We want to build a tracked bomb disposal robot for police and army search teams, about 30 a year. This is a premium product. If it fails, a person walks up to the device instead, so reliability comes before price. The teams repair their own kit with hand tools. They drive it by radio or over a fibre, and need to see ahead, behind, from above and at whatever it is gripping.

It has to go through doors, so 850 mm wide at most. It stands on a van lift with a platform 1.8 m long, and it may weigh 350 kg. It should do 4.5 m/s on the flat and climb a 40° slope or stair. A shift is ten hours, mostly standing and watching with some driving and lifting. Everything runs on 48 V, because the vans have those chargers. It works in rain and gets hosed down afterwards, so IP66.

The arm should reach 2.3 m past the nose, and 1.8 m below ground level into a ditch in front. I want 15 kg lifted at 2 m from the shoulder, and 200 kg on a strap close to the nose for dragging and lifting heavy things. It must grip objects up to 300 mm wide without tilting them. Crews also keep asking to steady a bag with one grip while working on it with another; 3 kg is enough for the lighter one. Last thing: no loose cables along the arm. They catch in wreckage, and then we lose the robot.

The designer's answer:

## What the brief asks of the machine

Three cases size the robot:

- **Strap lift.** 200 kg hangs 0.70 m ahead of the shoulder, which is 0.33 m clear of the tracks.
- **Far lift.** 15 kg at 2 m tests balance more than strength.
- **Slope.** At 40° and an estimated 383 kg, the tracks must push 383 × 9.81 × sin 40° = 2,415 N.

The 850 mm width splits into a 450 mm hull and two 150 mm tracks, each centred 125 mm outside the hull.

## Where the arm stands, and what balances it

| Choice | Taken | Alternative, and why it loses |
|---|---|---|
| Arm position | Slew axis 435 mm ahead of the middle | In the middle, the arm must be 435 mm longer for the same reach past the nose |
| Joint gearing | Worm, then hollow cycloidal reducer | Worm alone: 2,800 Nm at 86 mm radius is 32.6 kN on a module 3 tooth 20 mm wide, or 543 MPa over face × module, too much for bronze |
| Hull | Milled side plates, screwed to decks and bulkheads | Welded box: it distorts, and every wheel and drive seat needs machining afterwards |
| Road wheels | Sprung swing arms, about 40 mm of travel | Fixed axles: at 4.5 m/s each kerb knocks straight into hull and arm |

The front road wheel touches the ground only 56 mm ahead of the shoulder. The track motors therefore go to the rear and the batteries low amidships. In the strap lift the load acts 0.644 m ahead of that wheel. The machine's centre of mass must then lie at least 200 × 0.644 / 383 = 0.34 m behind it. To keep a quarter of the tipping load in reserve, as excavators do, a lifted 200 kg must hang within 0.54 m of the shoulder: 200 × 0.484 / (0.75 × 383) = 0.34 m. Once the robot is down to 350 kg, its centre of mass must lie 0.37 m behind the wheel. The lift would also push the front wheels up to their stops, pitch the hull and swing the load outward, so the front dampers must lock whenever the arm lifts. The bought ones can't; a lock that bears this load, and its lead through the side plate, have to be worked out. The joints stay sized for 0.70 m.

## One joint, used three times

Slew, shoulder and elbow share one gear. In the arm, the motor lies inside the tube, along the worm, so nothing sticks out sideways; the slew motor lies in the hull. The worm wheel only turns the reducer's input. At the rated torque it carries 56 Nm, or 0.65 kN at its teeth. The reducer's main bearings carry the link, and a spring brake on the motor holds the load.

Output is 1.6 Nm × 57 × 0.62 × 59 × 0.85 = 2,800 Nm at 8°/s, with 7,000 Nm for a moment. The wrist and the second arm's swing use smaller versions; its pitch and pan use bought strain-wave actuators.

| Axis | Needed | Rated / peak |
|---|---|---|
| Slew | about 1,100 Nm, arm across a 40° slope with 15 kg at 2 m (estimate) | 2,800 / 2,800 Nm, held there by its drive |
| Shoulder | 200 × 9.81 × 0.70 = 1,370 Nm, plus the arm | 2,800 / 7,000 Nm |
| Elbow | 200 × 9.81 × 1.19 = 2,330 Nm; near 2,900 with the outer arm (estimate) | 2,800 / 7,000 Nm |
| Wrist | 200 × 9.81 × 0.60 = 1,180 Nm with the hand level | 700 / 1,500 Nm |
| Roll | 15 kg held 0.2 m off axis: 29 Nm | 78 / 150 Nm |
| Second arm, swing | 3 × 9.81 × 1.34 = 39 Nm, plus its own weight | 125 / 250 Nm |
| Second arm, pitch | 3 × 9.81 × 0.53 = 16 Nm, plus the hand | 30 / 54 Nm |
| Second arm, pan | 3 × 9.81 × 0.39 = 11 Nm, plus the hand | 30 / 54 Nm |
| Each track | 2,415 × 0.1375 / 2 = 166 Nm on the slope | 78 / 235 Nm |

A level hand with 200 kg would also put 10 kN on the roll spindle's front bearing. The strap lift is therefore allowed only with the hand pointing down, where the wrist carries almost no torque.

## Tubes sized for the elbow's peak

The big tubes are 100 mm across with 5 mm walls. At 7,000 Nm the full section sees 7,000,000 / 33,760 = 207 MPa at the flange weld. 6061 loses roughly half its strength beside a weld, so both big tubes are solution-treated and aged back to T6 after welding. At the upper tube's box windows the same moment gives 7,000,000 / 31,730 = 221 MPa, close to yield even before the notches of window corners and screw holes. Local stress and fatigue there have to be worked out before release, and the wall made thicker if they fail. Sideways, the box windows leave the upper tube a section of only 14,870 mm³. The gear's 7,000 Nm peak would put 7,000,000 / 14,870 = 471 MPa there, and 6061-T6 yields near 240 MPa. The slew drive is therefore set to 20 A at most, which gives 2,800 Nm and 188 MPa. The boom tube, 55 × 3 mm, sees 41 MPa at its 250 Nm peak and is used as welded.

## Grips that stay parallel

A self-locking screw pulls a crosshead, which swings two fingers; links keep the jaws parallel from 0 to 358 mm. At 10 kN each crank gets 5 kN on a 28 mm arm, which gives 5,000 × 28 / 230 = 609 N at the jaw. With friction of 0.25, two pads hold about 30 kg. Heavier loads hang on a strap passed behind the shut jaws. The second gripper is the same mechanism at half size.

## Tracks and wheels

Twin wheels leave a 60 mm gap for the track's 50 mm guide lugs. Four sprung stations a side carry the robot, and the rear sprocket drives. Each side plate is 20 mm thick, pocketed 14 mm deep between ribs, and holds all posts and the drive in one piece.

## Materials and processes at 30 a year

No casting or moulding tool pays back at this number, so most shapes come from stock.

| Pieces | Material | Process and what it asks |
|---|---|---|
| Side plates; palms, fingers, links and jaws of the grippers | 7075-T6 | Milled; pocket corners rounded to the cutter |
| Wheel and damper posts | 7075-T6 | Turned; bearing surfaces hard anodised |
| Front deck, lid, bulkheads, gear housings, link blocks | 6061-T6 | Milled from plate and block; bores open to a face |
| Belly pan, middle deck, tray, box plates | 5052-H32 | Laser cut; pan and deck bent |
| Arm tubes and flanges | 6061-T6 | Sawn and milled, then welded |
| Worms, axles, drive shafts, spindle | 42CrMo4 | Turned; bearing seats ground |
| Worm wheels, bushes | Phosphor bronze | Turned; wheels hobbed with plain helical teeth that bed in |
| Wheels, rollers | PA6 | Turned from cast rod, pocketed |
| Camera hoods, mast head | PA12 | Sintered from powder |
| Gaskets, jaw pads | NBR | Laser cut |

Motors, reducers, dampers, tracks, batteries, drives and cameras are bought.

## Keeping cables inside

One 8 mm cable carries power and data up through the 24 mm bores of the big reducers. Two and a half loose turns under each take up the rotation. Most of the arm's servo drives sit in boxes on the tubes, bonded to cover plates that cool them; the slew drive sits in the hull. Cameras look from nose, tail, mast and both hands. All are wired: a radio sender on the second hand would lose its picture on fibre alone, and its aerial would stand free and catch. That camera's data pair shares the boom's leads back to a switch in the forearm. A box on the lid holds the radio and fibre link.

## Assembly and service

1. Screw the hull together, with the slew gear hung under the front deck and the track and slew drives' electronics on the rear bulkhead.
2. Fit the track motors and belly pan, then suspension, wheels and tracks.
3. Fit batteries and the other electronics, then the middle deck, lid, mast and antennas.
4. Build the arm outward from the turret, threading the cable at each joint.
5. Add the hand and the second arm, and set the encoders.

Screwed joints open with hand tools, though many seams must be cut free of sealant and bedded again. The geared joints also have dowels set in retaining compound, which need heat to part. A bent arm tube is replaced, because it cannot be welded in a field workshop.

## Check against the brief

| Target | Verdict |
|---|---|
| 850 mm wide | **Missed** by up to 10 mm: 2 × (225 + 125 + 75) = 850 mm with the tracks centred, but their lugs have 5 mm of play each way between the wheels; the tracks must be under 140 mm wide |
| 1.8 m platform | Met: 1.60 m over the tracks, with the arm folded back over the hull and the hand turned up |
| 350 kg | **Missed**: about 383 kg estimated; 33 kg and the weight of the fibre reel must come out, first from a smaller slew gear whose bearings still hold the loaded arm against tilting, then from the arm, since a lighter tail costs balance |
| 4.5 m/s | Met in gearing: 350 rpm at 137.5 mm radius is 5.0 m/s; drag to be tested, since it must stay under 2 × 78 / 0.1375 = 1,130 N |
| 40° slope or stair | To be tested: within peak torque but at twice the rating, so motor heat, grip and balance decide; how long the motors bear 166 Nm has to be worked out first |
| 2.3 m past the nose | Met in length, about 2.5 m; balance to be tested, since by estimate only about 1 kg is left at full stretch |
| 1.8 m below ground | Met: about 2.0 m |
| 15 kg at 2 m | To be tested: balance depends on the pose, and by estimate the robot tips below 15 kg with both arm tubes level and the hand folded under; the elbow must stay high and the hand reach forward |
| 200 kg on a strap | Missed until the front dampers lock, and then to be tested: the drives suffice for short lifts, but the balance margin is thin; at 0.54 m the load hangs only 0.17 m clear of the tracks, so one more than about 0.3 m deep touches them |
| 300 mm grip | Met: 358 mm |
| 3 kg in the second grip | To be tested: joint torques suffice, but work on one bag with both hands is untried |
| Ten hours | To be tested: 4.8 kWh allows 480 W on average |
| 48 V; views | Met: 48 V packs feed all drives and the 12 V converters; cameras look ahead, behind, from the mast 1.2 m up and over both grips |
| Radio or fibre | Missed in part: every camera is wired, so all pictures can go either way, but the robot carries no fibre reel. The tail needs one, which adds weight; its length, and a place where the fibre runs clear of the tracks and the rear camera, have to be worked out |
| No loose arm cables | Met: all run inside, and the second hand has no aerial |
| IP66 | To be tested |
| Repair with hand tools | Missed in part: wheels, drives and covers come off with keys, but the geared joints need heat, because compound fills the gap round their dowels; a fit that parts with hand tools and still bears the peak torque has to be worked out |
| Reliability before price | Not shown: the life of gears, arm tubes and tracks has to be worked out, then proved in an endurance run |
| Cost | Not costed |

Far out, the robot tips before its drives give way, and stretched fully level it keeps only about 1 kg. Each robot comes with a load chart, drawn up from the tipping tests. A chart alone stops no fall: the computer must sense the load and block every move that eats into the reserve or tilts the hand in a strap lift. What measures the load has to be worked out: worm and reducer lose 1 − 0.62 × 0.85 = 47% of the torque to friction, so the motor currents tell too little. Spray protection is not wading protection: the hull's vent sits 440 mm above the ground, and I claim no wading depth.

The model that follows still lacks the weight cut, the narrower tracks, the locking front dampers, the load sensing with its block, the fibre reel and the dowels that part with hand tools. All of them hold up release.

design.py (build123d, millimetres) builds the pieces and their assembly, and ends with product, the parts list, where each made piece names the folder of its shop programs. Its other words: bodies: what moves as one, the first standing still; joins: how the copies of a body hold; joints: a tree, each at 0 in the pose drawn; stops: copies that meet at the end of a range; loops: pins that close a linkage; couples: gears, screws, belts and cables; springs: their two ends; cables: drawn only; order: each copy with the way it comes from, and how far; show: about six seconds of the product at work; yearly: how many are made in a year; spec: the ratings, loads, sizes and flows of such a product; drives: what moves each axis; tools: tool points with their payload; tolerances: datums, sizes and fits that matter, by piece. Part 1 of 4:

FILE: design.py
"""Tracked bomb disposal robot: arm with worm and cycloidal joints, second arm, sprung twin road wheels."""

import math
from collections import defaultdict
from contextlib import contextmanager
from functools import cache
from types import SimpleNamespace as Sizes

from build123d import *


LEAN, FORE_RISE, HAND_RISE, HAND_ROLL, BOOM_FALL, FINGER_OPEN = 24, 48, 17, 12, 23, 30

# Skeleton
SLEW_X, SHOULDER_Z = -435, 550
UPPER_ARM, FOREARM, BOOM, LINK = 1035, 1190, 810, 135
UPPER_BOXES, FORE_BOXES, BOOM_BOXES = (510,), (350, 700), (432,)

# Hull
HULL_Y, SIDE_T = 225, 20
INNER_Y = HULL_Y - SIDE_T
FLOOR_Z, DECK_Z, RAIL_Z, LID_Z = 168, 340, 450, 474
PAN_T, PAN_BEND, DECK_T, MID_T, MID_BEND, LID_T, BULKHEAD_T = 4, 6, 12, 3, 4, 6, 12
NOSE_X, NOSE_Z, NOSE_R = -680, 375, 75
CHIN_X = NOSE_X + NOSE_Z - NOSE_R * math.sqrt(2)  # where the chin's slope of 45 degrees would meet the ground
LEDGE_Z, KNEE_Z, KEEL_X, HEEL_X, TAIL_X = 256, 228, -515, 660, 730
BAR_X, BAR_TOP, UNDER_DECK = -695, 372, DECK_Z - DECK_T
CHIN_BACK, CHIN_FOOT = -638, 236
RECESS = Sizes(x=-655, top=146, bottom=132, boss=36, proud=16, eye_z=300, lamp=(-690, -168, 303))
BULKHEADS_X, TALL_X = (-215, -75), 306
CHEEK_T, CHEEK_END, CHEEK_ROUND = 35, -330, 12
MID_X, MID_FLANGE = -236, 45
TONGUE = Sizes(long=5, half=194, play=0.3)  # the middle deck's rear edge, in a groove of the tall bulkhead
TAIL_RAIL = Sizes(t=16, high=20, screws=(-180, -65, 65, 180))
BAR_SLOT, DRAIN_D = 19, 8  # the slots' pitch
VENT_D, VENT_Z = 12, 440
WAFFLE = Sizes(along=46, rows=5, rib=4, spoke=8, depth=14, rim=15, corner=4.5)
DECK_SCREWS_X = (-660, -560, -460, -360, -240)
LOW_SCREWS_Z, TALL_SCREWS_Z = (195, 255, 310), (265, 320, 380, 440)
BATTERY_Y, BATTERY_BOLT, BATTERY_Z = 107, 50, 230
LOW_TOP_Y = [a * BATTERY_Y + b * BATTERY_BOLT for a in (-1, 1) for b in (-1, 1)]
BAR_SCREWS, CHEEK_SCREWS, CHIN_SCREWS = [(-728, 356), (-710, 340)], [(-700, 405), (-420, 440)], [(-674, 310), (-656, 268)]
LIP_SCREWS_Y, LIP_SCREWS_Z = (-140, -70, 0, 70, 140), 246
MID_SCREWS_X, MID_SCREWS_Z, MID_FRONT_Y = (-95, 40, 185), 368, (-180, -90, 0, 90, 180)
LID_SCREWS_X, LID_FRONT_Y = (330, 455, 580, 705), (-130, 0, 130)
PAN_SCREWS_X = (-480, -380, -140, 80, 200, 400, 600)
REAR_EYE_Z = 430
GASKET_T, SQUEEZED, GROMMET_D, TUNNEL_D, TUNNEL_H, POLES_Z = 2, 1.6, 14, 30, 35, 295
PANEL_HOLE, CHARGE_Z = 22.5, 385  # for M22 x 1.5 panel units
LID_UNDER = LID_Z + SQUEEZED

# Running gear; "out" counts from the side plate's outer face
TRACK_OUT, TRACK_W, BELT_T, TREAD_H, TRACK_PITCH = 125, 150, 15, 10, 72
CORD, LUG_H, LUG_W = 4, 22, 50
LARGE_R, SMALL_R, ROLLER_R = 105, 82, 62
WHEEL_W, WHEEL_GAP, ARM_W, WHEEL_RIBS = 36, 60, 36, 10
GROUND = BELT_T + TREAD_H
IDLER, SPROCKET = (-677, 391), (634, 317)
ROLLERS = [(-289, 453), (250, 453)]
ROLLER_DROP, ROLLER_FOOT = 111, 21
SWING_L, LUG, DAMPER_L = 160, (108, 36), 230
# axle x, wheel radius, droop of the swing arm, slope of the damper
STATIONS = [(-491, LARGE_R, 46, 56), (-162, SMALL_R, 37, 85), (120, SMALL_R, 37, 85), (402, SMALL_R, 37, 85)]
POST_R, POST_T, POST_PCD, POST_PILOT = 35, 8, 54, 25
JOURNAL, BUSH_D, BUSH_LIP = 25, 30, 2
HARD_COAT = 0.04  # on the posts' journals, where half of it grows outward
EYE_D, EYE_W, LUG_T, FORK_HALF, STROKE = 16, 22, 14, 15.2, 34
SKID_T = 32
SPRING = Sizes(wire=7, outer=52, coils=7, free=130, start=74, end=190)
WHEEL_BEARING, DRIVE_BEARING = (20, 47, 14), (40, 80, 18)  # 6204 and 6208
WHEEL_SEAT, DRIVE_SEAT = WHEEL_BEARING[1] - 0.02, DRIVE_BEARING[1] - 0.03  # N7
CAP_R, CAP_T = 22, 6
TENSIONER = Sizes(x=-527, half=35, high=38, clamp=-18, arm=165, width=56, bolts=(22, 26))
DRIVE = Sizes(pcd=130, pilot=90, inner=-2, outer=66, nose=95, face=115, stub=(30, 24, 42), pcd_out=76)
TEETH, SPROCKET_W, SPROCKET_WEB, SPROCKET_CAP_R, PETALS = 12, 56, 16, 92, 8
SPROCKET_R = round(TEETH * TRACK_PITCH / math.tau - CORD, 1)

# Joint gears. The joint's axis is Z with the output up, the worm lies along X at y = centres, and its motor points to x * way.
# The worm wheel only turns the input of a hollow cycloidal reducer, whose main bearings carry the link: at the arm's rated torque its teeth bear 0.65 kN.
COVER_T, JOINT_GAP, PILOT, SHIM, LANE_ANGLE, DISH_T, SEAL_W = 6, 2, 4, 0.5, 60, 5, 4
BIG = Sizes(name="Arm", centres=100, drum=105, half=55, top=55, way=-1, cover=(5, 16, 12, 97), tube=(100, 5), flange=20, bolt=(10, 25, 43, 43), cap=(5, 92),
            ratio=59, case=180, case_t=11, case_bolt=(8, 20, 16, 0), waist=15, tail=150, rear=-19, input=70, sleeve=30, bore=24, seal=40,
            hub=110, hub_bolt=(12, 30, 8, 82), hub_pin=(12, 20, 4, 82), wall=14, room=-31, room_r=89, lane=(40, 12),
            module=3, teeth=57, face=20, wheel_bolt=(6, 16, 56), thrust=(15, 35, 11), shim=25, stub=(12, 9, 18), motor=(70, 200, 70, 5, 40), motor_screw=20)  # 7202
MID = Sizes(name="Wrist", centres=75, drum=88, half=55, top=55, way=1, cover=(5, 12, 12, 80), tube=(100, 5), flange=20, bolt=(10, 25, 43, 43), cap=(5, 77),
            ratio=29, case=136, case_t=9, case_bolt=(6, 16, 12, 15), waist=12, tail=110, rear=-6, input=70, sleeve=30, bore=24, seal=40,
            hub=60, hub_bolt=(6, 20, 6, 44), hub_pin=(8, 16, 6, 44), wall=12, room=-19, room_r=69, lane=(40, 12),
            module=2, teeth=64, face=16, wheel_bolt=(5, 12, 56), thrust=(12, 32, 10), shim=22, stub=(8, 6, 12), motor=(52, 175, 54, 5, 31), motor_screw=16)  # 7201
SMALL = Sizes(name="Boom", centres=62.5, drum=70, half=40, top=35, way=1, cover=(4, 12, 8, 64), tube=(55, 3), flange=12, bolt=(6, 16, 26, 31), cap=(4, 58),
              ratio=29, case=108, case_t=9, case_bolt=(4, 12, 12, 15), waist=13, tail=82, rear=-6, input=72, sleeve=42, bore=38, seal=52,
              hub=50, hub_bolt=(5, 20, 6, 28), hub_pin=(6, 14, 3, 38), wall=12, room=-20, room_r=59, lane=(21, 6),
              module=2, teeth=50, face=14, wheel_bolt=(4, 12, 62), thrust=(12, 32, 10), shim=22, stub=(8, 6, 12), motor=(32, 130, 35, 3, 20), motor_screw=16)  # 7201
for k in (BIG, MID, SMALL):
    k.lead_angle = math.asin(k.module / (2 * k.centres - k.module * k.teeth))
    k.lead = math.pi * k.module / math.cos(k.lead_angle)
    k.wheel_r = k.lead * k.teeth / math.tau
    k.worm_r = k.centres - k.wheel_r
    k.backlash = 0.05 * k.module
    k.worm_seat, k.journal = round(k.thrust[1] - 0.02, 2), round(k.thrust[0] + 0.01, 2)  # N7, m6
    k.seat = k.half + COVER_T - k.case_t
    k.dish = k.rear - 1
    k.floor = k.dish - DISH_T - 1
    k.spigot, k.code_ring = k.sleeve + 8, k.sleeve + 30
    k.mate = k.half + COVER_T + JOINT_GAP
    k.span = k.drum - 13
    k.lane_at = (k.centres - k.lane[0] * math.cos(math.radians(LANE_ANGLE)), -k.lane[0] * math.sin(math.radians(LANE_ANGLE)))
EDGE = 8
PIN_GAP = 0.2  # round a reducer's dowels in the link: it takes up the scatter of the two hole patterns, and retaining compound fills it
FORE_Y = BIG.mate + MID.half
WRIST_BOSS = 12
BOOM_Y = FORE_Y + MID.half + WRIST_BOSS + SMALL.mate
SLEW_Z = UNDER_DECK + 2 - BIG.half - COVER_T

# Turret and links
TABLE_R, TABLE_T, TABLE_Z, CAP_SINK = 150, 22, DECK_Z + 24, 3
BRACKET_HALF, BRACKET_TOP, BRACKET_CORNER, BRACKET_T = 75, 70, 16, 62
BRACKET_BOLTS = [(x, y) for x in (-55, 55) for y in (-78, -110)]
POCKET_D, JOINT_CAP = 102, (62.5, 56.5)
RISER_Y, KNUCKLE_R = -95, 64
CABLE_WAY = Sizes(d=11, z=-10.1, slope=9, groove=(13, 36, 16), land=6)
BOX = Sizes(length=280, half=54, high=56, rows=42, screw=(4, 10), pin=(4, 10), columns=4, wall=30, slope=14, window=(90, 48), drive=(76, 44, 24), tube=BIG.tube)
BOOM_BOX = Sizes(length=250, half=31, high=34, rows=26, screw=(3, 8), pin=(3, 10), columns=3, wall=24, slope=9, window=(64, 28), drive=(52, 24, 16), tube=SMALL.tube)
PLATE_T = 3
WELD_BEVEL = 1.5
CASTER = Sizes(x=-45, lead=-22, z=53, r=45, half=46, cheek=8, base=7, screws=[(x, y) for x in (-25, 25) for y in (-22, 22)])

# Hand: X forward from the wrist axis, Y toward the side cover
HAND = Sizes(r=52, half=55, length=228, nose=30, belly=(96, -86, 34), room=145, cover=5, cover_screws=[(x, z) for x in (15, 75, 135, 195) for z in (-33, 33)])
ROLL = Sizes(module=1.5, wheel=60, pinion=20, gear=212, face=12, floor=208, rear=150, front=234, tail=128, motor=240, palm=260, ears=26, bore=42.1, shaft=14, key=5, keyway=9.3)
ROLL_BEARING, ROLL_SEAL = (50, 72, 12), 62  # 71910
ROLL_DROP, ROLL_SEAT = ROLL.module * (ROLL.wheel + ROLL.pinion) / 2, (ROLL_BEARING[1] - 0.03) / 2
NOSE_SCREW, SLIP_SCREWS, HAND_LEADS = 43, [(86, -21), (86, 21)], (126, 104)
HOOD = Sizes(x=160, length=105, width=60, high=36, screws=[(-20, -20), (-20, 20), (38, -20), (38, 20)], slope=24)
SMALL_HOOD = Sizes(x=78, length=150, width=56, high=38, screws=[(-105, -20), (-105, 20), (50, -20), (50, 20)], slope=0, foot=36)
# Gripper, from the palm's back; the small one is the same at half size
GRIP = Sizes(outer=(46, 48), inner=(68, 16), link=230, bow=26, pin=20, base=18, slot=20.2, cheek=30, pad=24, jaw=150, pcd=38, widest=54.5, shut=2, dowel=(5, 16))

# The second arm's wrist: a pitch drum beside the boom's end, a link, and a pan drum under the hand. At rest the link lies folded back along the boom.
BOOM_HEAD = Sizes(r=31, rear=-45, front=40, face=32, top=42, bottom=-26, rise=6, socket=15, seat=-12)
DRUM = Sizes(r=43, high=68, floor=3, drop=43, socket=35, link=(40, 3))
ACTUATOR = Sizes(body=68, deep=50, flange=80, pcd=74, out=56, pcd_out=40, proud=5, hollow=14)
SMALL_HAND = Sizes(tail=-52, rear=-36, front=157, step=38, high=94, axis=50, half=38, cover=3, wall=8,
                   cover_screws=[(-26, 4), (56, 4), (140, 4), (-40, 90), (56, 90), (152, 82)])
CONVERTER = (44, 30, 10)
COLLAR = Sizes(d=68, rim=74, rim_from=34, rim_to=46, neck=32, neck_from=52, length=66, spigot=44, pcd=54, seat=22, motor=38)

# On the lid and in the rear box
MAST, MAST_D, MAST_WALL, MAST_H, MAST_FOOT = (468, -150), 22, 3, 735, Sizes(r=30, screws=23)
ANTENNAS = [(495, -190, 860), (528, 185, 605)]
STOP_BUTTON, LAMP, ISOLATOR, LINK_BOX, LID_GLANDS = (445, 60), (400, 45), (400, 150), (360, -115), [(425, -85), (335, -25)]
TRAY = Sizes(x=445, length=170, width=380, t=4, z=FLOOR_Z + 20, feet=[(x, y) for x in (-72, 72) for y in (-178, 178)])
BOARD = Sizes(y=-112, length=150, width=100, t=1.6, rise=8, holes=[(x, y) for x in (-70, 70) for y in (-45, 45)])
BOARD_PLUGS = {"supply": (-52, 40), "computer": (-30, 40), "link": (-8, 40), "lamp": (14, 40), "stop": (34, 40), "coil": (54, 40)}
COMPUTER, CONTACTOR, MAIN_FUSE = (120, 110, 50), (50, 44, 62), (60, 36, 30)
CONTROLLER, RADIO, BATTERY = (130, 90, 40), (56, 70, 52), (368, 186, 164)
TRAY_UNITS = [(COMPUTER, 0, 105), (CONTACTOR, 30, 12), (MAIN_FUSE, -35, -32)]
CONTROLLERS, SLEW_DRIVE, PLUG_H = [(-115, 400), (115, 400)], (0, 310), 6

# Metric threads
PITCH = {3: 0.5, 4: 0.7, 5: 0.8, 6: 1, 8: 1.25, 10: 1.5, 12: 1.75}
TAP_DRILL = {3: 2.5, 4: 3.3, 5: 4.2, 6: 5, 8: 6.8, 10: 8.5, 12: 10.2}
CLEAR = {3: 3.4, 4: 4.5, 5: 5.5, 6: 6.6, 8: 9, 10: 11, 12: 13.5}
HEAD = {3: 5.5, 4: 7, 5: 8.5, 6: 10, 8: 13, 10: 16, 12: 18}
KEY = {3: 2.5, 4: 3, 5: 4, 6: 5, 8: 6, 10: 8, 12: 10}
POINT = math.tan(math.radians(20))
UP, DOWN, FORE, AFT, LEFT, RIGHT = (0, 0, 1), (0, 0, -1), (-1, 0, 0), (1, 0, 0), (0, -1, 0), (0, 1, 0)
CUT = Mode.SUBTRACT
BOTTOM = (Align.CENTER, Align.CENTER, Align.MIN)


# ---------------------------------------------------------------- places and features

def polar(r, angle, about=(0, 0)):
    return about[0] + r * math.cos(math.radians(angle)), about[1] + r * math.sin(math.radians(angle))


def at(x, y, z, way=UP, across=None):
    """A place whose Z points out of the face."""
    way = Vector(way).normalized()
    return Plane(origin=(x, y, z), x_dir=across or (RIGHT if abs(way.X) > 0.99 else Vector(AFT) - way * way.X), z_dir=way).location


def ring(r, count, z=0, phase=0, way=UP, on=Location()):
    return [on * at(*polar(r, phase + 360 * i / count), z, way) for i in range(count)]


def corners(x, y, z=0, way=UP, on=Location()):
    return [on * at(a * x, b * y, z, way) for a in (-1, 1) for b in (-1, 1)]


def lowered(places, depth):
    return [p * Pos(0, 0, -depth) for p in places]


def outline(points, plane=Plane.XY):
    """A sketch through (x, y) or (x, y, corner radius)."""
    with BuildSketch(plane) as s:
        Polygon(*[p[:2] for p in points], align=None)
        for x, y, r in (p for p in points if len(p) > 2):
            fillet(s.vertices().sort_by_distance((x, y, 0))[0], r)
    return s.sketch


def wrap(circles):
    """For each circle (x, y, r), taken anticlockwise: the angles at which a taut band meets and leaves it."""
    leave = [math.degrees(math.atan2(b[1] - a[1], b[0] - a[0]) - math.acos((a[2] - b[2]) / math.dist(a[:2], b[:2]))) for a, b in zip(circles, circles[1:] + circles[:1])]
    return [(leave[i - 1], leave[i - 1] + (leave[i] - leave[i - 1]) % 360) for i in range(len(circles))]


def band(circles, plane=Plane.XY):
    """The sketch inside a taut band round circles."""
    turns = wrap(circles)
    with BuildSketch(plane) as s:
        with BuildLine():
            for c, (meet, leave), d in zip(circles, turns, circles[1:] + circles[:1]):
                if c[2]:
                    ThreePointArc(*[polar(c[2], a, c) for a in (meet, (meet + leave) / 2, leave)])
                Line(polar(c[2], leave, c), polar(d[2], leave, d))
        make_face()
    return s.sketch


def rounded(length, width, r, place=Location()):
    with BuildSketch(Plane(place)) as s:
        RectangleRounded(length, width, r)
    return s.sketch


def each(sketches):
    return [face for sketch in sketches for face in sketch.faces()]


def swept_by(faces, r):
    """Pockets, from the areas in which the centre of a cutter of radius r may move."""
    return [Face(f.outer_wire().offset_2d(r)) for f in faces if f.area > 12]


def spun(points, places=(Location(),), mode=Mode.ADD):
    """Revolves a profile of (r, z) about the Z of each place."""
    solid = Solid.revolve(Face(Wire.make_polygon([(r, 0, z) for r, z in points])), 360, Axis.Z)
    add([place * solid for place in places], mode=mode)


def block(x, y, z, mode=Mode.ADD):
    """A box between pairs of bounds."""
    add(Solid.make_box(x[1] - x[0], y[1] - y[0], z[1] - z[0], Plane((x[0], y[0], z[0]))), mode=mode)


def rod(d, z0, z1, places=(Location(),), mode=Mode.ADD):
    spun([(0, z0), (d / 2, z0), (d / 2, z1), (0, z1)], places, mode)


def holes(places, d, depth):
    rod(d, -depth, 0, places, CUT)


def drilled(places, d, depth):
    spun([(0, 0), (d / 2, 0), (d / 2, -depth), (0, -depth - POINT * d / 2)], places, CUT)


def seats(places, d, depth, lead=0.5):
    """A bore with a lead-in."""
    spun([(0, 0), (d / 2 + lead, 0), (d / 2, -lead), (d / 2, -depth), (0, -depth)], places, CUT)


def tapped(places, m, reach):
    """A blind thread for a screw that reaches so far in."""
    thread, core, r = reach + 2 * PITCH[m], reach + 4 * PITCH[m], TAP_DRILL[m] / 2
    spun([(0, 0), (m / 2, 0), (m / 2, -thread), (r, -thread), (r, -core), (0, -core - POINT * r)], places, CUT)


def dowelled(places, d, depth):
    """A blind hole, reamed as deep as its dowel goes."""
    r = d / 2 - 0.1
    spun([(0, 0), (d / 2, 0), (d / 2, -depth), (r, -depth), (r, -depth - 1.5), (0, -depth - 1.5 - POINT * r)], places, CUT)


def countersunk(places, m, depth, below=0.0):
    r, mouth = CLEAR[m] / 2, 1.12 * m + below
    spun([(0, 0), (mouth, 0), (r, r - mouth), (r, -depth), (0, -depth)], places, CUT)


def counterbored(places, m, sink, depth):
    r, head = CLEAR[m] / 2, HEAD[m] / 2 + 0.5
    spun([(0, 0), (head, 0), (head, -sink), (r, -sink), (r, -depth), (0, -depth)], places, CUT)


def flats(across, z0, z1):
    """Two flats on a shaft's end."""
    for s in (-1, 1):
        block((-20, 20), sorted((s * across / 2, s * 20)), (z0, z1), CUT)


def teeth(module, count, helix=0.0, backlash=0.0):
    """An involute wheel's outline, with a gap on +X."""
    pitch = module * count / math.cos(helix) / 2
    pressure = math.atan(math.tan(math.radians(20)) / math.cos(helix))
    base, tip, root = pitch * math.cos(pressure), pitch + module, pitch - 1.25 * module
    involute = lambda r: math.tan(a := math.acos(min(base / r, 1))) - a
    half = lambda r: math.degrees(math.pi / 2 / count - backlash / 2 / pitch + involute(pitch) - involute(r))
    start = max(base, root)
    radii = [start + (tip - start) * f for f in (0, 0.1, 0.3, 0.6, 1)]
    with BuildSketch() as s:
        with BuildLine():
            for i in range(count):
                mid, step = (i + 0.5) * 360 / count, 360 / count
                for side in (-1, 1):
                    Spline(*[polar(r, mid + side * half(r)) for r in radii])
                    if start > root:
                        Line(polar(root, mid + side * half(start)), polar(start, mid + side * half(start)))
                ThreePointArc(*[polar(tip, mid + f * half(tip)) for f in (-1, 0, 1)])
                ThreePointArc(polar(root, mid + half(start)), polar(root, mid + step / 2), polar(root, mid + step - half(start)))
        make_face()
    return s.sketch


# ---------------------------------------------------------------- standard parts

def hex_socket(key, top, depth):
    extrude(outline([polar(key / math.sqrt(3), 60 * i) for i in range(6)], Plane.XY.offset(top)), amount=depth, dir=DOWN, mode=CUT)


def tip_of(m, length):
    c = min(0.12 * m, 0.6)
    return [(0, -length), (m / 2 - c, -length), (m / 2, c - length)]


def make_screw(m, length):
    """ISO 4762."""
    with BuildPart() as p:
        spun([*tip_of(m, length), (m / 2, 0), (HEAD[m] / 2, 0), (HEAD[m] / 2, 0.9 * m), (HEAD[m] / 2 - 0.09 * m, m), (0, m)])
        hex_socket(KEY[m], m, 0.55 * m)
    return p.part


def make_sunk_screw(m, length):
    """ISO 10642."""
    with BuildPart() as p:
        spun([*tip_of(m, length), (m / 2, -0.62 * m), (1.12 * m, 0), (0, 0)])
        hex_socket(0.62 * m, 0, 0.44 * m)
    return p.part


def make_button_screw(m, length):
    """ISO 7380."""
    with BuildPart() as p:
        spun([*tip_of(m, length), (m / 2, 0), (0.95 * m, 0), (0.95 * m, 0.08 * m), (0.86 * m, 0.22 * m), (0.39 * m, 0.55 * m), (0, 0.55 * m)])
        hex_socket(0.6 * m, 0.55 * m, 0.33 * m)
    return p.part


def make_set_screw(m, length):
    """ISO 4026."""
    with BuildPart() as p:
        spun([*tip_of(m, length), (m / 2, 0), (0, 0)])
        hex_socket(m / 2, 0, 2.3)
    return p.part


def make_shoulder_screw(d, shoulder, m, thread):
    """Low head; the shoulder is 0.05 under its nominal size."""
    with BuildPart() as p:
        r = d / 2 - 0.025
        spun([*tip_of(m, shoulder + thread), (m / 2, -shoulder), (r, -shoulder), (r, 0), (0.75 * d, 0), (0.75 * d, 0.35 * d), (0.7 * d, 0.4 * d), (0, 0.4 * d)])
        hex_socket(d / 2, 0.4 * d, 0.35 * d)
    return p.part


def make_dowel(d, length):
    with BuildPart() as p:
        spun([(0, 0), (0.4 * d, 0), (d / 2, 0.1 * d), (d / 2, length - 0.1 * d), (0.4 * d, length), (0, length)])
    return p.part


def make_ring(bore, outside, width):
    with BuildPart() as p:
        spun([(bore / 2, 0), (outside / 2, 0), (outside / 2, width), (bore / 2, width)])
    return p.part


def make_nut(m, across, high):
    with BuildPart() as p:
        extrude(outline([polar(across / math.sqrt(3), 60 * i) for i in range(6)]), amount=high)
        holes([at(0, 0, high)], m, high)
    return p.part


def make_inner_ring(bore, outside, width):
    r, land = bore / 2, bore / 2 + 0.16 * (outside - bore)
    with BuildPart() as p:
        spun([(r + 0.5, 0), (land, 0), (land, width), (r + 0.5, width), (r, width - 0.5), (r, 0.5)])
    return p.part


def make_outer_ring(bore, outside, width):
    """With its balls and seals."""
    r, seal, land = outside / 2, bore / 2 + 0.16 * (outside - bore) + 0.05, outside / 2 - 0.16 * (outside - bore)
    with BuildPart() as p:
        spun([(seal, 0.3), (land, 0.3), (land, 0), (r - 0.5, 0), (r, 0.5), (r, width - 0.5), (r - 0.5, width), (land, width), (land, width - 0.3), (seal, width - 0.3)])
    return p.part


def make_lip_seal(bore, outside, width):
    a, b = bore / 2, outside / 2
    with BuildPart() as p:
        spun([(a, 1), (a + 1.2, 0.5), (a + 2.2, width - 2), (b - 1.5, width - 2), (b - 1.5, 0), (b, 0), (b, width - 0.5), (b - 0.5, width), (a + 1, width), (a, 2)])
    return p.part


def make_o_ring(bore, cord):
    with BuildPart() as p:
        Torus((bore + cord) / 2, cord / 2)
    return p.part


def make_circlip(groove, outside, t):
    """DIN 471."""
    with BuildPart() as p:
        add(make_ring(groove, outside, t))
        block((0, outside), (-groove / 20, groove / 20), (0, t), CUT)
    return p.part


def make_shim(bore, outside):
    """DIN 988; its thickness is picked at assembly, to take the play out of a pair of bearings."""
    return make_ring(bore + 0.1, outside - 0.1, SHIM)


# ---------------------------------------------------------------- hull

def station(x, r, droop, slope):
    """Axle, pivot, and the damper's lower and upper eye, as (x, z)."""
    axle = (x, GROUND + r)
    pivot = polar(SWING_L, 180 - droop, axle)
    lower = polar(LUG[1], 90 - droop, polar(LUG[0], -droop, pivot))
    return axle, pivot, lower, polar(DAMPER_L, slope, lower)


PIVOTS, DAMPER_TOPS = ([station(*s)[i] for s in STATIONS] for i in (1, 3))
ROLLER_FEET = [(x, z - ROLLER_DROP) for x, z in ROLLERS]
TAIL_Z = FLOOR_Z + TAIL_X - HEEL_X
SIDE_SCREWS = [*[(x, DECK_Z - DECK_T / 2) for x in DECK_SCREWS_X], *[(x, z) for x in BULKHEADS_X for z in LOW_SCREWS_Z], *[(TALL_X, z) for z in TALL_SCREWS_Z], *CHEEK_SCREWS, *CHIN_SCREWS]
TENSIONER_BOLTS = [(TENSIONER.x + a * TENSIONER.bolts[0], IDLER[1] + b * TENSIONER.bolts[1]) for a in (-1, 1) for b in (-1, 1)]
KNEE, KEEL = Vector(CHIN_X - KNEE_Z, 0, KNEE_Z), Vector(KEEL_X, 0, FLOOR_Z)
CHIN, THROAT, HEEL = Vector(-1, 0, -1).normalized(), Vector(RIGHT).cross(KEEL - KNEE).normalized(), Vector(1, 0, -1).normalized()
# x, z and the way out, round the hull's underside
PAN_SCREWS = [(CHIN_X - LIP_SCREWS_Z, LIP_SCREWS_Z, CHIN), *[(p.X, p.Z, THROAT) for f in (0.25, 0.7) for p in [KEEL + (KNEE - KEEL) * f]], *[(x, FLOOR_Z, Vector(DOWN)) for x in PAN_SCREWS_X],
              ((HEEL_X + TAIL_X) / 2, (FLOOR_Z + TAIL_Z) / 2, HEEL), *[(TAIL_X, z, Vector(AFT)) for z in (290, 440)]]


def side_outline(inset=0.0):
    """The side plate's convex outline, without the step up to the rear box."""
    r = max(PAN_BEND, inset + 1)
    bends = [KNEE, KEEL, Vector(HEEL_X, 0, FLOOR_Z), Vector(TAIL_X, 0, TAIL_Z), Vector(TAIL_X, 0, RAIL_Z)]
    outward = [CHIN, THROAT, Vector(DOWN), HEEL, Vector(AFT), Vector(UP)]
    centres = [bend - (m + n) * r / (1 + m.dot(n)) for bend, m, n in zip(bends, outward, outward[1:])]
    return band([(NOSE_X, NOSE_Z, NOSE_R - inset), *[(c.X, c.Z, r - inset) for c in centres]])


@cache
def waffle():
    """The pockets between the side plate's ribs: a grid, broken by a wheel of ribs round each post."""
    w, r = WAFFLE, WAFFLE.corner
    row = (RAIL_Z - FLOOR_Z - 2 * w.rim + w.rib) / w.rows
    posts = PIVOTS + DAMPER_TOPS
    with BuildSketch() as grid:
        with Locations((0, (RAIL_Z + FLOOR_Z) / 2)), GridLocations(w.along, row, 33, w.rows):
            Rectangle(w.along - w.rib - 2 * r, row - w.rib - 2 * r)
        with Locations(*posts):
            Circle(60 + r, mode=CUT)
            Circle(56 - r)
            with PolarLocations(0, 3, 30, 180):
                Rectangle(114, w.spoke + 2 * r, mode=CUT)
        with Locations(*posts, *ROLLER_FEET):
            Circle(POST_R + 2 + r, mode=CUT)
        with Locations(SPROCKET):
            Circle(78 + r, mode=CUT)
        with Locations(*SIDE_SCREWS, *BAR_SCREWS, *[(x, MID_SCREWS_Z) for x in MID_SCREWS_X]):
            Circle(9 + r, mode=CUT)
        with Locations((TENSIONER.x, IDLER[1])):
            Rectangle(2 * (TENSIONER.half + r), 2 * (TENSIONER.high + r), mode=CUT)
        add(side_outline(w.rim + r), mode=Mode.INTERSECT)
    return swept_by(grid.sketch.faces(), r)


@cache
def make_side_plate(side):
    """X as on the robot, Z outward from the outer face."""
    on = lambda points, z=0: [at(x, y, z) for x, y in points]
    with BuildPart() as p:
        extrude(side_outline(), amount=SIDE_T, dir=DOWN)
        step = TALL_X - BULKHEAD_T
        extrude(outline([(step - 40, RAIL_Z), (step - 40, RAIL_Z - 20), (TAIL_X, RAIL_Z - 20), (TAIL_X, LID_Z), (step, LID_Z), (step - 24, RAIL_Z, 10)]), amount=SIDE_T, dir=DOWN)
        extrude(waffle(), amount=WAFFLE.depth, dir=DOWN, mode=CUT)
        seats(on(PIVOTS + DAMPER_TOPS + ROLLER_FEET), POST_PILOT, 6)
        tapped([h for c in on(PIVOTS) for h in ring(POST_PCD / 2, 4, phase=45, on=c)], 6, 12)
        tapped([h for c in on(DAMPER_TOPS + ROLLER_FEET) for h in ring(POST_PCD / 2, 6, phase=30, on=c)], 6, 12)
        seats(on([SPROCKET]), DRIVE.pilot, SIDE_T)
        holes(ring(DRIVE.pcd / 2, 8, phase=22.5, on=at(*SPROCKET, 0)) + on(TENSIONER_BOLTS), CLEAR[8], SIDE_T)
        counterbored(on(SIDE_SCREWS + BAR_SCREWS), 6, 7, SIDE_T)
        holes(on([(x, MID_SCREWS_Z) for x in MID_SCREWS_X]), 5, SIDE_T)
        tapped([at(x, z, -SIDE_T / 2, (way.X, way.Z, 0)) for x, z, way in PAN_SCREWS], 5, 8)
        tapped([at(x, LID_Z, -SIDE_T / 2, RIGHT) for x in LID_SCREWS_X], 5, 10)
        if side > 0:
            mirror(about=Plane.XZ, mode=Mode.REPLACE)
    return p.part


def folded(points, t, r, plane):
    """The section of sheet that lies on the outside of an open, anticlockwise line."""
    with BuildSketch(plane) as s:
        with BuildLine():
            normals = [Vector(b[1] - a[1], a[0] - b[0]).normalized() for a, b in zip(points, points[1:])]
            mitres = [normals[0], *[(m + n) / (1 + m.dot(n)) for m, n in zip(normals, normals[1:])], normals[-1]]
            outer = [Vector(point) + m * t for point, m in zip(points, mitres)]
            FilletPolyline(*points, radius=r)
            FilletPolyline(*outer, radius=r + t)
            Line(points[0], outer[0])
            Line(points[-1], outer[-1])
        make_face()
    return s.sketch


PAN_LINE = [(CHIN_X - LEDGE_Z, LEDGE_Z - FLOOR_Z), (KNEE.X, KNEE_Z - FLOOR_Z), (KEEL_X, 0), (HEEL_X, 0), (TAIL_X, TAIL_Z - FLOOR_Z), (TAIL_X, LID_Z - FLOOR_Z)]
LIP_SCREWS = [at(CHIN_X - LIP_SCREWS_Z, y, LIP_SCREWS_Z, CHIN) for y in LIP_SCREWS_Y]
RAIL_SCREWS = [at(TAIL_X, y, LID_Z - TAIL_RAIL.high / 2, AFT) for y in TAIL_RAIL.screws]
PAN_HOLES = [Pos(0, 0, -FLOOR_Z) * h * Pos(0, 0, PAN_T) for h in LIP_SCREWS + RAIL_SCREWS + [at(x, s * (HULL_Y - SIDE_T / 2), z, way) for x, z, way in PAN_SCREWS for s in (-1, 1)]]
PAN_SOCKET = at(TAIL_X + PAN_T, 0, CHARGE_Z - FLOOR_Z, AFT)
PAN_EYE = at(TAIL_X + PAN_T, 0, REAR_EYE_Z - FLOOR_Z, AFT)


def make_belly_pan():
    with BuildPart() as p:
        extrude(folded(PAN_LINE, PAN_T, PAN_BEND, Plane.XZ), amount=HULL_Y, both=True)
        holes(PAN_HOLES, CLEAR[5], PAN_T)
        holes([PAN_EYE], 16, PAN_T)
        holes([PAN_SOCKET], PANEL_HOLE, PAN_T)
        holes([at(TRAY.x + x, y, 0) for x, y in TRAY.feet], 4, PAN_T)
    return p.part


RAIL_X = TAIL_X - TAIL_RAIL.t / 2
RAIL_AT = Pos(RAIL_X, 0, LID_Z)


def make_tail_rail():
    """From the middle of its top, which lies flush with the pan's edge; it takes the lid's rear screws."""
    with BuildPart() as p:
        block((-TAIL_RAIL.t / 2, TAIL_RAIL.t / 2), (0.2 - INNER_Y, INNER_Y - 0.2), (-TAIL_RAIL.high, 0))
        chamfer(p.edges().filter_by(Axis.X).group_by(Axis.Z)[0], 1)
        tapped([at(0, y, 0) for y in LID_FRONT_Y], 5, 10)
        tapped([RAIL_AT.inverse() * h for h in RAIL_SCREWS], 5, 8)
    return p.part


MID_LINE = [(MID_T - INNER_Y, MID_FLANGE), (MID_T - INNER_Y, MID_T), (INNER_Y - MID_T, MID_T), (INNER_Y - MID_T, MID_FLANGE)]
MID_END = TALL_X - BULKHEAD_T / 2
MID_HOLES = [at(x, s * (INNER_Y - MID_T), MID_SCREWS_Z - DECK_Z, (0, -s, 0)) for x in MID_SCREWS_X for s in (-1, 1)]
MID_FRONT = [at(MID_X + 8, y, MID_T) for y in MID_FRONT_Y]


def make_middle_deck():
    with BuildPart() as p:
        extrude(folded(MID_LINE, MID_T, MID_BEND, Plane.YZ.offset(MID_X)), amount=MID_END - MID_X, dir=AFT)
        block((MID_END, MID_END + TONGUE.long), (-TONGUE.half, TONGUE.half), (0, MID_T))
        holes(MID_HOLES + MID_FRONT, CLEAR[5], MID_T)
    return p.part


def make_front_deck():
    """About the slew axis, top at z = 0."""
    with BuildPart() as p:
        block((BAR_X - SLEW_X, BULKHEADS_X[0] + BULKHEAD_T / 2 - SLEW_X), (-INNER_Y, INNER_Y), (-DECK_T, 0))
        chamfer(p.edges().filter_by(Axis.Y).group_by(Axis.Z)[-1].sort_by(Axis.X)[0], 6.5)
        holes([at(0, 0, 0)], 132, DECK_T)
        seats([at(0, 0, -DECK_T, DOWN)], 2 * BIG.drum + 0.2, 2)
        countersunk(case_screws(BIG, 0), BIG.case_bolt[0], DECK_T)
        countersunk([at(BULKHEADS_X[0] - SLEW_X, y, 0) for y in LOW_TOP_Y], 6, DECK_T)
        holes([at(MID_X + 8 - SLEW_X, y, 0) for y in MID_FRONT_Y], 5, DECK_T)
        tapped([at(x - SLEW_X, s * INNER_Y, -DECK_T / 2, (0, s, 0)) for x in DECK_SCREWS_X for s in (-1, 1)], 6, 12)
    return p.part


def bulkhead(top, screws):
    """X across the robot, Y up from the floor, Z aft."""
    block((-INNER_Y, INNER_Y), (0, top - FLOOR_Z), (-BULKHEAD_T / 2, BULKHEAD_T / 2))
    tapped([at(s * INNER_Y, z - FLOOR_Z, 0, (s, 0, 0)) for z in screws for s in (-1, 1)], 6, 12)
    holes([at(0, TUNNEL_H, BULKHEAD_T / 2)], TUNNEL_D, BULKHEAD_T)


def make_low_bulkhead():
    high = UNDER_DECK - FLOOR_Z
    with BuildPart() as p:
        bulkhead(UNDER_DECK, LOW_SCREWS_Z)
        extrude(each(rounded(154, 122, 14, Pos(x, high - 77)) for x in (-101, 101)), amount=BULKHEAD_T, both=True, mode=CUT)
        holes([at(y, high, 0, RIGHT) for y in LOW_TOP_Y], 6, 16)
    return p.part


def feet_of(size, on):
    """The screws of a boxed unit."""
    return corners(size[0] / 2 + 6, size[1] / 2 - 6, on=on)


def make_tall_bulkhead():
    face = lambda y, z: at(y, z - FLOOR_Z, BULKHEAD_T / 2)
    with BuildPart() as p:
        bulkhead(LID_Z, TALL_SCREWS_Z)
        groove = Pos(0, DECK_Z + MID_T / 2 - FLOOR_Z, -BULKHEAD_T / 2)
        extrude(rounded(2 * TONGUE.half + 5, MID_T + 2 * TONGUE.play, 1.7, groove), amount=TONGUE.long + 0.5, mode=CUT)
        chamfer(p.faces().sort_by(Axis.Z)[0].inner_wires().sort_by(SortBy.LENGTH)[-1].edges(), 0.8)
        holes([face(0, VENT_Z)], VENT_D, BULKHEAD_T)
        holes([face(y, POLES_Z) for y in (-BATTERY_Y, BATTERY_Y)], TUNNEL_D, BULKHEAD_T)
        holes([face(y, BATTERY_Z) for y in LOW_TOP_Y], CLEAR[6], BULKHEAD_T)
        tapped([h for c in CONTROLLERS for h in feet_of(CONTROLLER, face(*c))] + feet_of(BOX.drive, face(*SLEW_DRIVE)), 4, 5)
        tapped([at(y, LID_Z - FLOOR_Z, 0, RIGHT) for y in LID_FRONT_Y], 5, 10)
    return p.part


LID_SCREWS = [at(x, s * (HULL_Y - SIDE_T / 2), LID_T) for x in LID_SCREWS_X for s in (-1, 1)] + [at(x, y, LID_T) for x in (TALL_X, RAIL_X) for y in LID_FRONT_Y]


def make_lid():
    top = lambda points: [at(*c[:2], LID_T) for c in points]
    front, back = TALL_X - BULKHEAD_T, TAIL_X + PAN_T + 4
    with BuildPart() as p:
        extrude(rounded(back - front, 2 * HULL_Y + 6, 6, Pos((front + back) / 2, 0)), amount=LID_T)
        chamfer(p.edges().group_by(Axis.Z)[-1], 0.8)
        countersunk(LID_SCREWS, 5, LID_T)
        holes(top([STOP_BUTTON, ISOLATOR, LAMP]), PANEL_HOLE, LID_T)
        holes(top(ANTENNAS + LID_GLANDS), 12, LID_T)
        holes(top([MAST]), GROMMET_D, LID_T)
        holes(top([LINK_BOX]), PANEL_HOLE, LID_T)  # for the plugs of the antennas' leads
        holes(ring(MAST_FOOT.screws, 4, phase=45, on=top([MAST])[0]) + feet_of(RADIO, top([LINK_BOX])[0]), 4, LID_T)
    return p.part


def make_lid_gasket():
    front, back = TALL_X - BULKHEAD_T, TAIL_X + PAN_T
    middle = Pos((front + back) / 2, 0)
    with BuildPart() as p:
        extrude(rounded(back - front, 2 * HULL_Y, 2, middle), amount=GASKET_T)
        extrude(rounded(back - front - 2 * SIDE_T, 2 * INNER_Y, 6, middle), amount=GASKET_T, mode=CUT)
        holes(LID_SCREWS, CLEAR[5], LID_T)
    return p.part


def make_nose_bar():
    """From its back face and the deck's level."""
    front, top, half = -50, BAR_TOP - DECK_Z, INNER_Y - CHEEK_T
    with BuildPart() as p:
        extrude(outline([(0, top - 1), (-1, top), (front + 8, top), (front, top - 8), (front, 6 - DECK_T), (front + 6, -DECK_T), (0, -DECK_T)], Plane.XZ), amount=half, both=True)
        extrude(each(rounded(10, 22, 3.5, at(front, BAR_SLOT * i, 9, FORE)) for i in range(-6, 7)), amount=6, dir=AFT, mode=CUT)
        chamfer([e for slot in p.faces().sort_by(Axis.X)[0].inner_wires() for e in slot.edges()], 0.5)
        holes([at(0, BAR_SLOT * i, DRAIN_D / 2 - 1, AFT) for i in range(-6, 7, 3)], DRAIN_D, -front)  # they drain the sunken deck
        tapped([at(x - BAR_X, s * half, z - DECK_Z, (0, s, 0)) for x, z in BAR_SCREWS for s in (-1, 1)], 6, 12)
    return p.part


CHIN_AT, NOSE_EYE, NOSE_LAMP = Pos(CHIN_BACK, 0, UNDER_DECK), at(RECESS.x - RECESS.proud, 0, RECESS.eye_z, FORE), at(*RECESS.lamp, FORE)


def make_chin():
    """From its back face and the deck's underside; the camera looks out of the recess under the nose bar, and a lamp out of the left cheek."""
    r, here = RECESS, CHIN_AT.inverse()
    foot, ledge, slope = CHIN_FOOT - UNDER_DECK, LEDGE_Z - UNDER_DECK, lambda z: CHIN_X - z - CHIN_BACK
    with BuildPart() as p:
        extrude(outline([(0, 0), (slope(UNDER_DECK), 0), (slope(CHIN_FOOT), foot), (0, foot)], Plane.XZ), amount=INNER_Y, both=True)
        extrude(outline([(r.top, 0), (-r.top, 0), (-r.bottom, ledge, 10.5), (r.bottom, ledge, 10.5)], Plane.YZ.offset(r.x - CHIN_BACK)), amount=100, dir=FORE, mode=CUT)
        rod(r.boss, -r.proud, 0, [here * NOSE_EYE])
        rod(r.boss, 0, 60, [here * NOSE_LAMP], CUT)
        holes([here * NOSE_EYE, here * NOSE_LAMP], 16, 60)
        tapped([here * h for h in LIP_SCREWS], 5, 8)
        tapped([here * at(x, s * INNER_Y, z, (0, s, 0)) for x, z in CHIN_SCREWS for s in (-1, 1)], 6, 12)
    return p.part


def make_nose_cheek(side):
    """X as on the robot, Z inward from the side plate."""
    with BuildPart() as p:
        extrude(side_outline(), amount=CHEEK_T, dir=UP)
        extrude(outline([(-800, 100), (-800, UNDER_DECK), (BAR_X, UNDER_DECK), (BAR_X, DECK_Z, 6.5), (CHEEK_END, DECK_Z), (CHEEK_END, 500), (800, 500), (800, 100)]), amount=CHEEK_T, dir=UP, mode=CUT)
        rim = [e for e in p.edges().group_by(Axis.Z)[-1] if e.center().Y > RAIL_Z - 1 or e.center().X < BAR_X - 1 and e.center().Y > UNDER_DECK + 1]
        fillet(rim, CHEEK_ROUND)
        extrude(rounded(250, 76, 20, Pos(-520, IDLER[1] - 2)), amount=CHEEK_T, mode=CUT)
        holes([at(x, z, CHEEK_T) for x, z in BAR_SCREWS], CLEAR[6], CHEEK_T)
        tapped([at(x, z, 0, DOWN) for x, z in CHEEK_SCREWS], 6, 12)
        if side < 0:
            mirror(about=Plane.XZ, mode=Mode.REPLACE)
    return p.part


def make_tray():
    with BuildPart() as p:
        extrude(rounded(TRAY.length, TRAY.width, 8), amount=TRAY.t)
        holes([at(x, y, TRAY.t) for x, y in TRAY.feet], CLEAR[4], TRAY.t)
        holes([h for size, x, y in TRAY_UNITS for h in feet_of(size, at(x, y, TRAY.t))], 4, TRAY.t)
        holes([at(x, BOARD.y + y, TRAY.t) for x, y in BOARD.holes], 3, TRAY.t)
    return p.part


def make_power_board():
    with BuildPart() as p:
        Box(BOARD.length, BOARD.width, BOARD.t, align=BOTTOM)
        holes([at(x, y, BOARD.t) for x, y in BOARD.holes], 3.2, BOARD.t)
    return p.part


# ---------------------------------------------------------------- running gear

def post_foot(shank):
    """The start of a post's profile: pilot, flange and shank."""
    r = POST_PILOT / 2 - 0.015
    return [(0, -5), (r - 0.5, -5), (r, -4.5), (r, 0), (POST_R, 0), (POST_R, POST_T - 1), (POST_R - 1, POST_T), (shank, POST_T)]


PIVOT_END = TRACK_OUT + ARM_W / 2 + BUSH_LIP + 0.15


def make_pivot_post():
    """The groove takes the circlip that keeps a skid disc."""
    r, shoulder, clip = (JOURNAL - HARD_COAT) / 2 - 0.05, 2 * TRACK_OUT - PIVOT_END, SKID_T + 0.3
    with BuildPart() as p:
        spun([*post_foot(20), (20, clip), (18.75, clip), (18.75, clip + 1.85), (20, clip + 1.85), (20, shoulder), (r, shoulder), (r, PIVOT_END - 1), (r - 1, PIVOT_END), (0, PIVOT_END)])
        holes(ring(POST_PCD / 2, 4, POST_T, 45), CLEAR[6], POST_T)
        tapped([at(0, 0, PIVOT_END)], 8, 14)
    return p.part


EYE_END = TRACK_OUT + EYE_W / 2 + 0.2


def make_damper_post():
    """The damper's eye swings on its spigot, which bears a knock of 6 kN."""
    shoulder, r = 2 * TRACK_OUT - EYE_END, (EYE_D - HARD_COAT) / 2 - 0.04
    with BuildPart() as p:
        spun([*post_foot(17), (17, shoulder - 20), (12, shoulder), (r, shoulder), (r, EYE_END - 0.5), (r - 0.5, EYE_END), (0, EYE_END)])
        holes(ring(POST_PCD / 2, 6, POST_T, 30), CLEAR[6], POST_T)
        tapped([at(0, 0, EYE_END)], 8, 10)
    return p.part


SPACER_L = TRACK_OUT - ARM_W / 2


def make_roller_spacer():
    with BuildPart() as p:
        spun([*post_foot(0)[:5], (POST_R, SPACER_L), (20, SPACER_L), (20, 12), (0, 12)])
        holes(ring(POST_PCD / 2, 6, SPACER_L, 30), CLEAR[6], SPACER_L)
    return p.part


def axle_boss(x):
    """Seats for two bearings, each against the middle shoulder."""
    _, outside, width = WHEEL_BEARING
    seats([at(x, 0, ARM_W / 2), at(x, 0, -ARM_W / 2, DOWN)], WHEEL_SEAT, width)
    holes([at(x, 0, ARM_W / 2)], outside - 6, ARM_W)


def make_swing_arm():
    with BuildPart() as p:
        extrude(band([(0, 0, 27), (SWING_L, 0, 32)]), amount=ARM_W / 2, both=True)
        for s in (-1, 1):
            with BuildSketch(Plane.XY.offset(s * LUG_T / 2)):
                with Locations(LUG):
                    Circle(17)
            extrude(amount=s * ARM_W, mode=CUT)
            extrude(rounded(66, 22, 10, Pos(62, -2, s * (ARM_W / 2 - 3))), amount=s * 3, mode=CUT)
        extrude(band([(LUG[0] - 30, 20, 1), (LUG[0] + 30, 20, 1), (*LUG, 12)]), amount=LUG_T / 2, both=True)
        roots = [e for e in p.edges().filter_by(Axis.Z) if abs(e.length - LUG_T) < 0.01]
        fillet(ShapeList(roots).sort_by(Axis.Y)[:2], 4)
        axle_boss(SWING_L)
        holes([at(0, 0, ARM_W / 2)], BUSH_D, ARM_W)
        seats([at(0, 0, ARM_W / 2), at(0, 0, -ARM_W / 2, DOWN)], BUSH_D, 1)
        holes([at(*LUG, LUG_T / 2)], 10, LUG_T)
    return p.part


def make_bush():
    a, b = JOURNAL / 2, BUSH_D / 2 + 0.03
    with BuildPart() as p:
        spun([(a, -16), (b - 0.5, -16), (b, -15.5), (b, 0), (20, 0), (20, BUSH_LIP), (a + 0.5, BUSH_LIP), (a, BUSH_LIP - 0.5)])
    return p.part


def make_roller_arm():
    """X up from the spacer to the roller."""
    with BuildPart() as p:
        extrude(band([(0, 0, POST_R), (ROLLER_DROP, 0, 34)]), amount=ARM_W / 2, both=True)
        block((-40, 50), (-40, 40), (ROLLER_FOOT - ARM_W / 2, ARM_W), CUT)
        axle_boss(ROLLER_DROP)
        holes(ring(POST_PCD / 2, 6, ROLLER_FOOT - ARM_W / 2), CLEAR[6], ROLLER_FOOT)
    return p.part


def make_idler_arm():
    t = TENSIONER
    with BuildPart() as p:
        extrude(band([(t.arm - 4, 4 - t.width / 2, 4), (t.arm - 4, t.width / 2 - 4, 4), (0, 0, t.width / 2)]), amount=ARM_W / 2, both=True)
        rod(64, -ARM_W / 2, ARM_W / 2)
        axle_boss(0)
        extrude(rounded(34, CLEAR[12], 6.5, Pos(t.x + t.clamp - IDLER[0] + 4, 0)), amount=ARM_W, both=True, mode=CUT)
    return p.part


def make_idler_bracket():
    """Its groove guides the idler arm; the jack screw stands in the lug behind."""
    t = TENSIONER
    with BuildPart() as p:
        extrude(rounded(2 * t.half, 2 * t.high, 8), amount=TRACK_OUT + 14)
        block((-t.half, t.half - 12), (-t.high, t.high), (SPACER_L + 8, 200), CUT)
        extrude(rounded(100, t.width + 0.3, 5.5, Pos(t.half - 62, 0, SPACER_L)), amount=8, mode=CUT)
        extrude(rounded(30, 34, 11), amount=70, mode=CUT)
        tapped(corners(*t.bolts, way=DOWN), 8, 15)
        tapped([at(t.clamp, 0, SPACER_L)], 12, 17)
        holes([at(t.half, 0, TRACK_OUT, AFT)], 10, 12)
    return p.part


AXLE_END = WHEEL_GAP / 2 + WHEEL_W


def make_axle():
    r, collar, end = WHEEL_BEARING[0] / 2, ARM_W / 2 - WHEEL_BEARING[2], AXLE_END - 0.1
    half = [(0, end), (r - 1, end), (r, end - 1), (r, collar), (r + 2.5, collar)]
    with BuildPart() as p:
        spun(half + [(a, -z) for a, z in reversed(half)])
        tapped([at(0, 0, end), at(0, 0, -end, DOWN)], 8, 14)
    return p.part


def wheel_pockets(r):
    with BuildSketch(Plane.XY.offset(WHEEL_W)) as s:
        Circle(r - 8 - 4.5)
        Circle(CAP_R + 2 + 4.5, mode=CUT)
        with PolarLocations(0, WHEEL_RIBS // 2, 0, 180):
            Rectangle(2 * r, 6 + 9, mode=CUT)
    return swept_by(s.sketch.faces(), 4.5)


@cache
def make_wheel(r):
    """One of a twin."""
    bore = WHEEL_BEARING[0] / 2 + 0.05
    with BuildPart() as p:
        spun([(bore + 0.5, 0), (r - 3, 0), (r, 3), (r, WHEEL_W - 2), (r - 2, WHEEL_W), (bore, WHEEL_W), (bore, 0.5)])
        extrude(wheel_pockets(r), amount=20, dir=DOWN, mode=CUT)
    return p.part

def make_wheel_spacer():
    """From the bearing's inner ring to the wheel."""
    bore, long = WHEEL_BEARING[0] / 2 + 0.05, (WHEEL_GAP - ARM_W) / 2
    with BuildPart() as p:
        spun([(bore + 0.5, 0), (13.5, 0), (19, 5.5), (19, long), (bore, long), (bore, 0.5)])
    return p.part


def make_hub_cap():
    with BuildPart() as p:
        spun([(0, 0), (CAP_R, 0), (CAP_R, CAP_T - 2), (CAP_R - 2, CAP_T), (0, CAP_T)])
        countersunk([at(0, 0, CAP_T)], 8, CAP_T)
    return p.part


def make_skid_disc():
    """Guards the hull's chin; the first pivot post carries it."""
    with BuildPart() as p:
        spun([(20.2, 15.5), (20.7, 15), (POST_R + 2, 15), (POST_R + 2, 0), (78, 0), (78, SKID_T - 6), (72, SKID_T), (20.2, SKID_T)])
    return p.part


RESERVOIR = at(0, -44, 0, AFT)


def make_damper_knob():
    """Sets the damping, on the reservoir's end."""
    with BuildPart() as p:
        spun([(0, -4), (8, -4), (10, -2), (10, 10), (2, 10), (2, 17), (0, 17)])
        rod(3, -4, 7, ring(10.7, 10), CUT)
    return p.part


def make_damper_body():
    """X from its eye toward the wheel."""
    along = [at(0, 0, 0, AFT)]
    with BuildPart() as p:
        rod(26, -EYE_W / 2, EYE_W / 2)
        block((0, 40), (-10, 10), (-9, 9))
        block((22, 42), (-44, 0), (-9, 9))
        spun([(0, 20), (16, 20), (16, SPRING.start - 12), (26, SPRING.start - 12), (26, SPRING.start), (16, SPRING.start), (16, 146), (0, 146)], along)
        spun([(0, 18), (2, 18), (2, 10), (12, 10), (14, 12), (14, 100), (11, 104), (0, 104)], [RESERVOIR])
        rod(24, 130 - STROKE, 140, along, CUT)
        rod(12.05, 140, 146, along, CUT)
        holes([at(0, 0, EYE_W / 2)], EYE_D, EYE_W)
    return p.part


def make_damper_rod():
    with BuildPart() as p:
        spun([(0, 130), (11.97, 130), (11.97, 140), (6, 140), (6, SPRING.end), (5, SPRING.end), (5, SPRING.end + 10), (0, SPRING.end + 10)], [at(0, 0, 0, AFT)])
    return p.part


def make_damper_fork():
    """Z from the spring's seat to the swing arm's lug; the pin lies along X."""
    eye = DAMPER_L - SPRING.end
    with BuildPart() as p:
        spun([(0, 0), (26, 0), (26, 5), (20, 8), (0, 8)])
        extrude(outline([(-12, 8), (12, 8), (12, eye + 6), (6, eye + 12), (-6, eye + 12), (-12, eye + 6)], Plane.YZ), amount=FORK_HALF, both=True)
        block((-LUG_T / 2 - 0.2, LUG_T / 2 + 0.2), (-13, 13), (eye - 21, eye + 13), CUT)
        tapped([at(0, 0, 0, DOWN)], 10, 10)
        holes([at(FORK_HALF, 0, eye, AFT)], 10, 8)
        holes([at(-FORK_HALF, 0, eye, FORE)], 8, 8)
    return p.part


def make_coil_spring():
    return make_ring(SPRING.outer - 2 * SPRING.wire, SPRING.outer, SPRING.end - SPRING.start)


def make_drive_housing():
    d, seat, pilot = DRIVE, DRIVE_SEAT / 2, DRIVE.pilot / 2 - 0.05
    with BuildPart() as p:
        spun([(seat + 0.5, -8), (pilot - 0.5, -8), (pilot, -7.5), (pilot, 0), (75, 0), (75, 12), (49, 12), (49, d.nose - 1), (48, d.nose), (seat + 1, d.nose), (seat, d.nose - 1),
              (seat, d.outer), (seat - 5, d.outer), (seat - 5, d.inner + DRIVE_BEARING[2]), (seat, d.inner + DRIVE_BEARING[2]), (seat, -7.5)])
        holes(ring(d.pcd / 2, 8, 12, 22.5), CLEAR[8], 12)
    return p.part


def make_drive_shaft():
    d, r, (stub, across, long) = DRIVE, DRIVE_BEARING[0] / 2, DRIVE.stub
    shoulder, end = d.outer + DRIVE_BEARING[2], -8 - long
    with BuildPart() as p:
        spun([(0, end), (stub / 2 - 1, end), (stub / 2, end + 1), (stub / 2, -8), (r - 1, -8), (r, -7), (r, d.inner - 1.85), (18.75, d.inner - 1.85), (18.75, d.inner), (r, d.inner),
              (r, shoulder), (25, shoulder), (25, d.face - 15), (48, d.face - 15), (48, d.face), (24.95, d.face), (24.95, d.face + 5), (24, d.face + 6), (0, d.face + 6)])
        flats(across, end, -14)
        holes(ring(d.pcd_out / 2, 6, d.face), 10, 15)
    return p.part


SPROCKET_FACE = TRACK_OUT + SPROCKET_W / 2 - DRIVE.face


def make_sprocket():
    """From the shaft's flange; its notches take the track's lugs."""
    back, r = SPROCKET_FACE - SPROCKET_W, SPROCKET_R
    with BuildPart() as p:
        spun([(25.5, 0), (96, 0), (96, back), (r - 2, back), (r, back + 2), (r, SPROCKET_FACE - 2), (r - 2, SPROCKET_FACE), (72, SPROCKET_FACE), (72, SPROCKET_WEB), (25, SPROCKET_WEB), (25, 0.5)])
        notch = outline([(r + 5, -22), (r + 5, 22), (r - LUG_H - 3, 12, 7), (r - LUG_H - 3, -12, 7)], Plane.XY.offset(back))
        extrude(each(Rot(0, 0, 360 * i / TEETH) * notch for i in range(TEETH)), amount=SPROCKET_W, dir=UP, mode=CUT)
        holes(ring(DRIVE.pcd_out / 2, 6, SPROCKET_WEB), CLEAR[10], SPROCKET_WEB)
        tapped(ring(SPROCKET_CAP_R - 9, PETALS, SPROCKET_FACE), 5, 8)
    return p.part


def make_sprocket_cap():
    r, high = SPROCKET_CAP_R, 20
    with BuildSketch(Plane.XY.offset(high)) as petals:
        Circle(r - 4 - 4.5)
        Circle(44 + 4.5, mode=CUT)
        with PolarLocations(0, PETALS // 2, 0, 180):
            Rectangle(2 * r, 4 + 9, mode=CUT)
        with PolarLocations(r - 9, PETALS):
            Circle(7 + 4.5, mode=CUT)
        Circle(40 - 4.5)
    with BuildPart() as p:
        spun([(0, 10), (60, 10), (60, 0), (r, 0), (r, high - 1), (r - 1, high), (0, high)])
        extrude(swept_by(petals.sketch.faces(), 4.5), amount=6, dir=DOWN, mode=CUT)
        counterbored(ring(r - 9, PETALS, high), 5, 8, high)
    return p.part


TRACK_LOOP = [(*SPROCKET, SPROCKET_R), (*ROLLERS[1], ROLLER_R), (*ROLLERS[0], ROLLER_R), (*IDLER, LARGE_R), *[(x, GROUND + r, r) for x, r, *_ in (STATIONS[0], STATIONS[-1])]]
SPROCKET_PHASE = sum(wrap(TRACK_LOOP)[0]) / 2
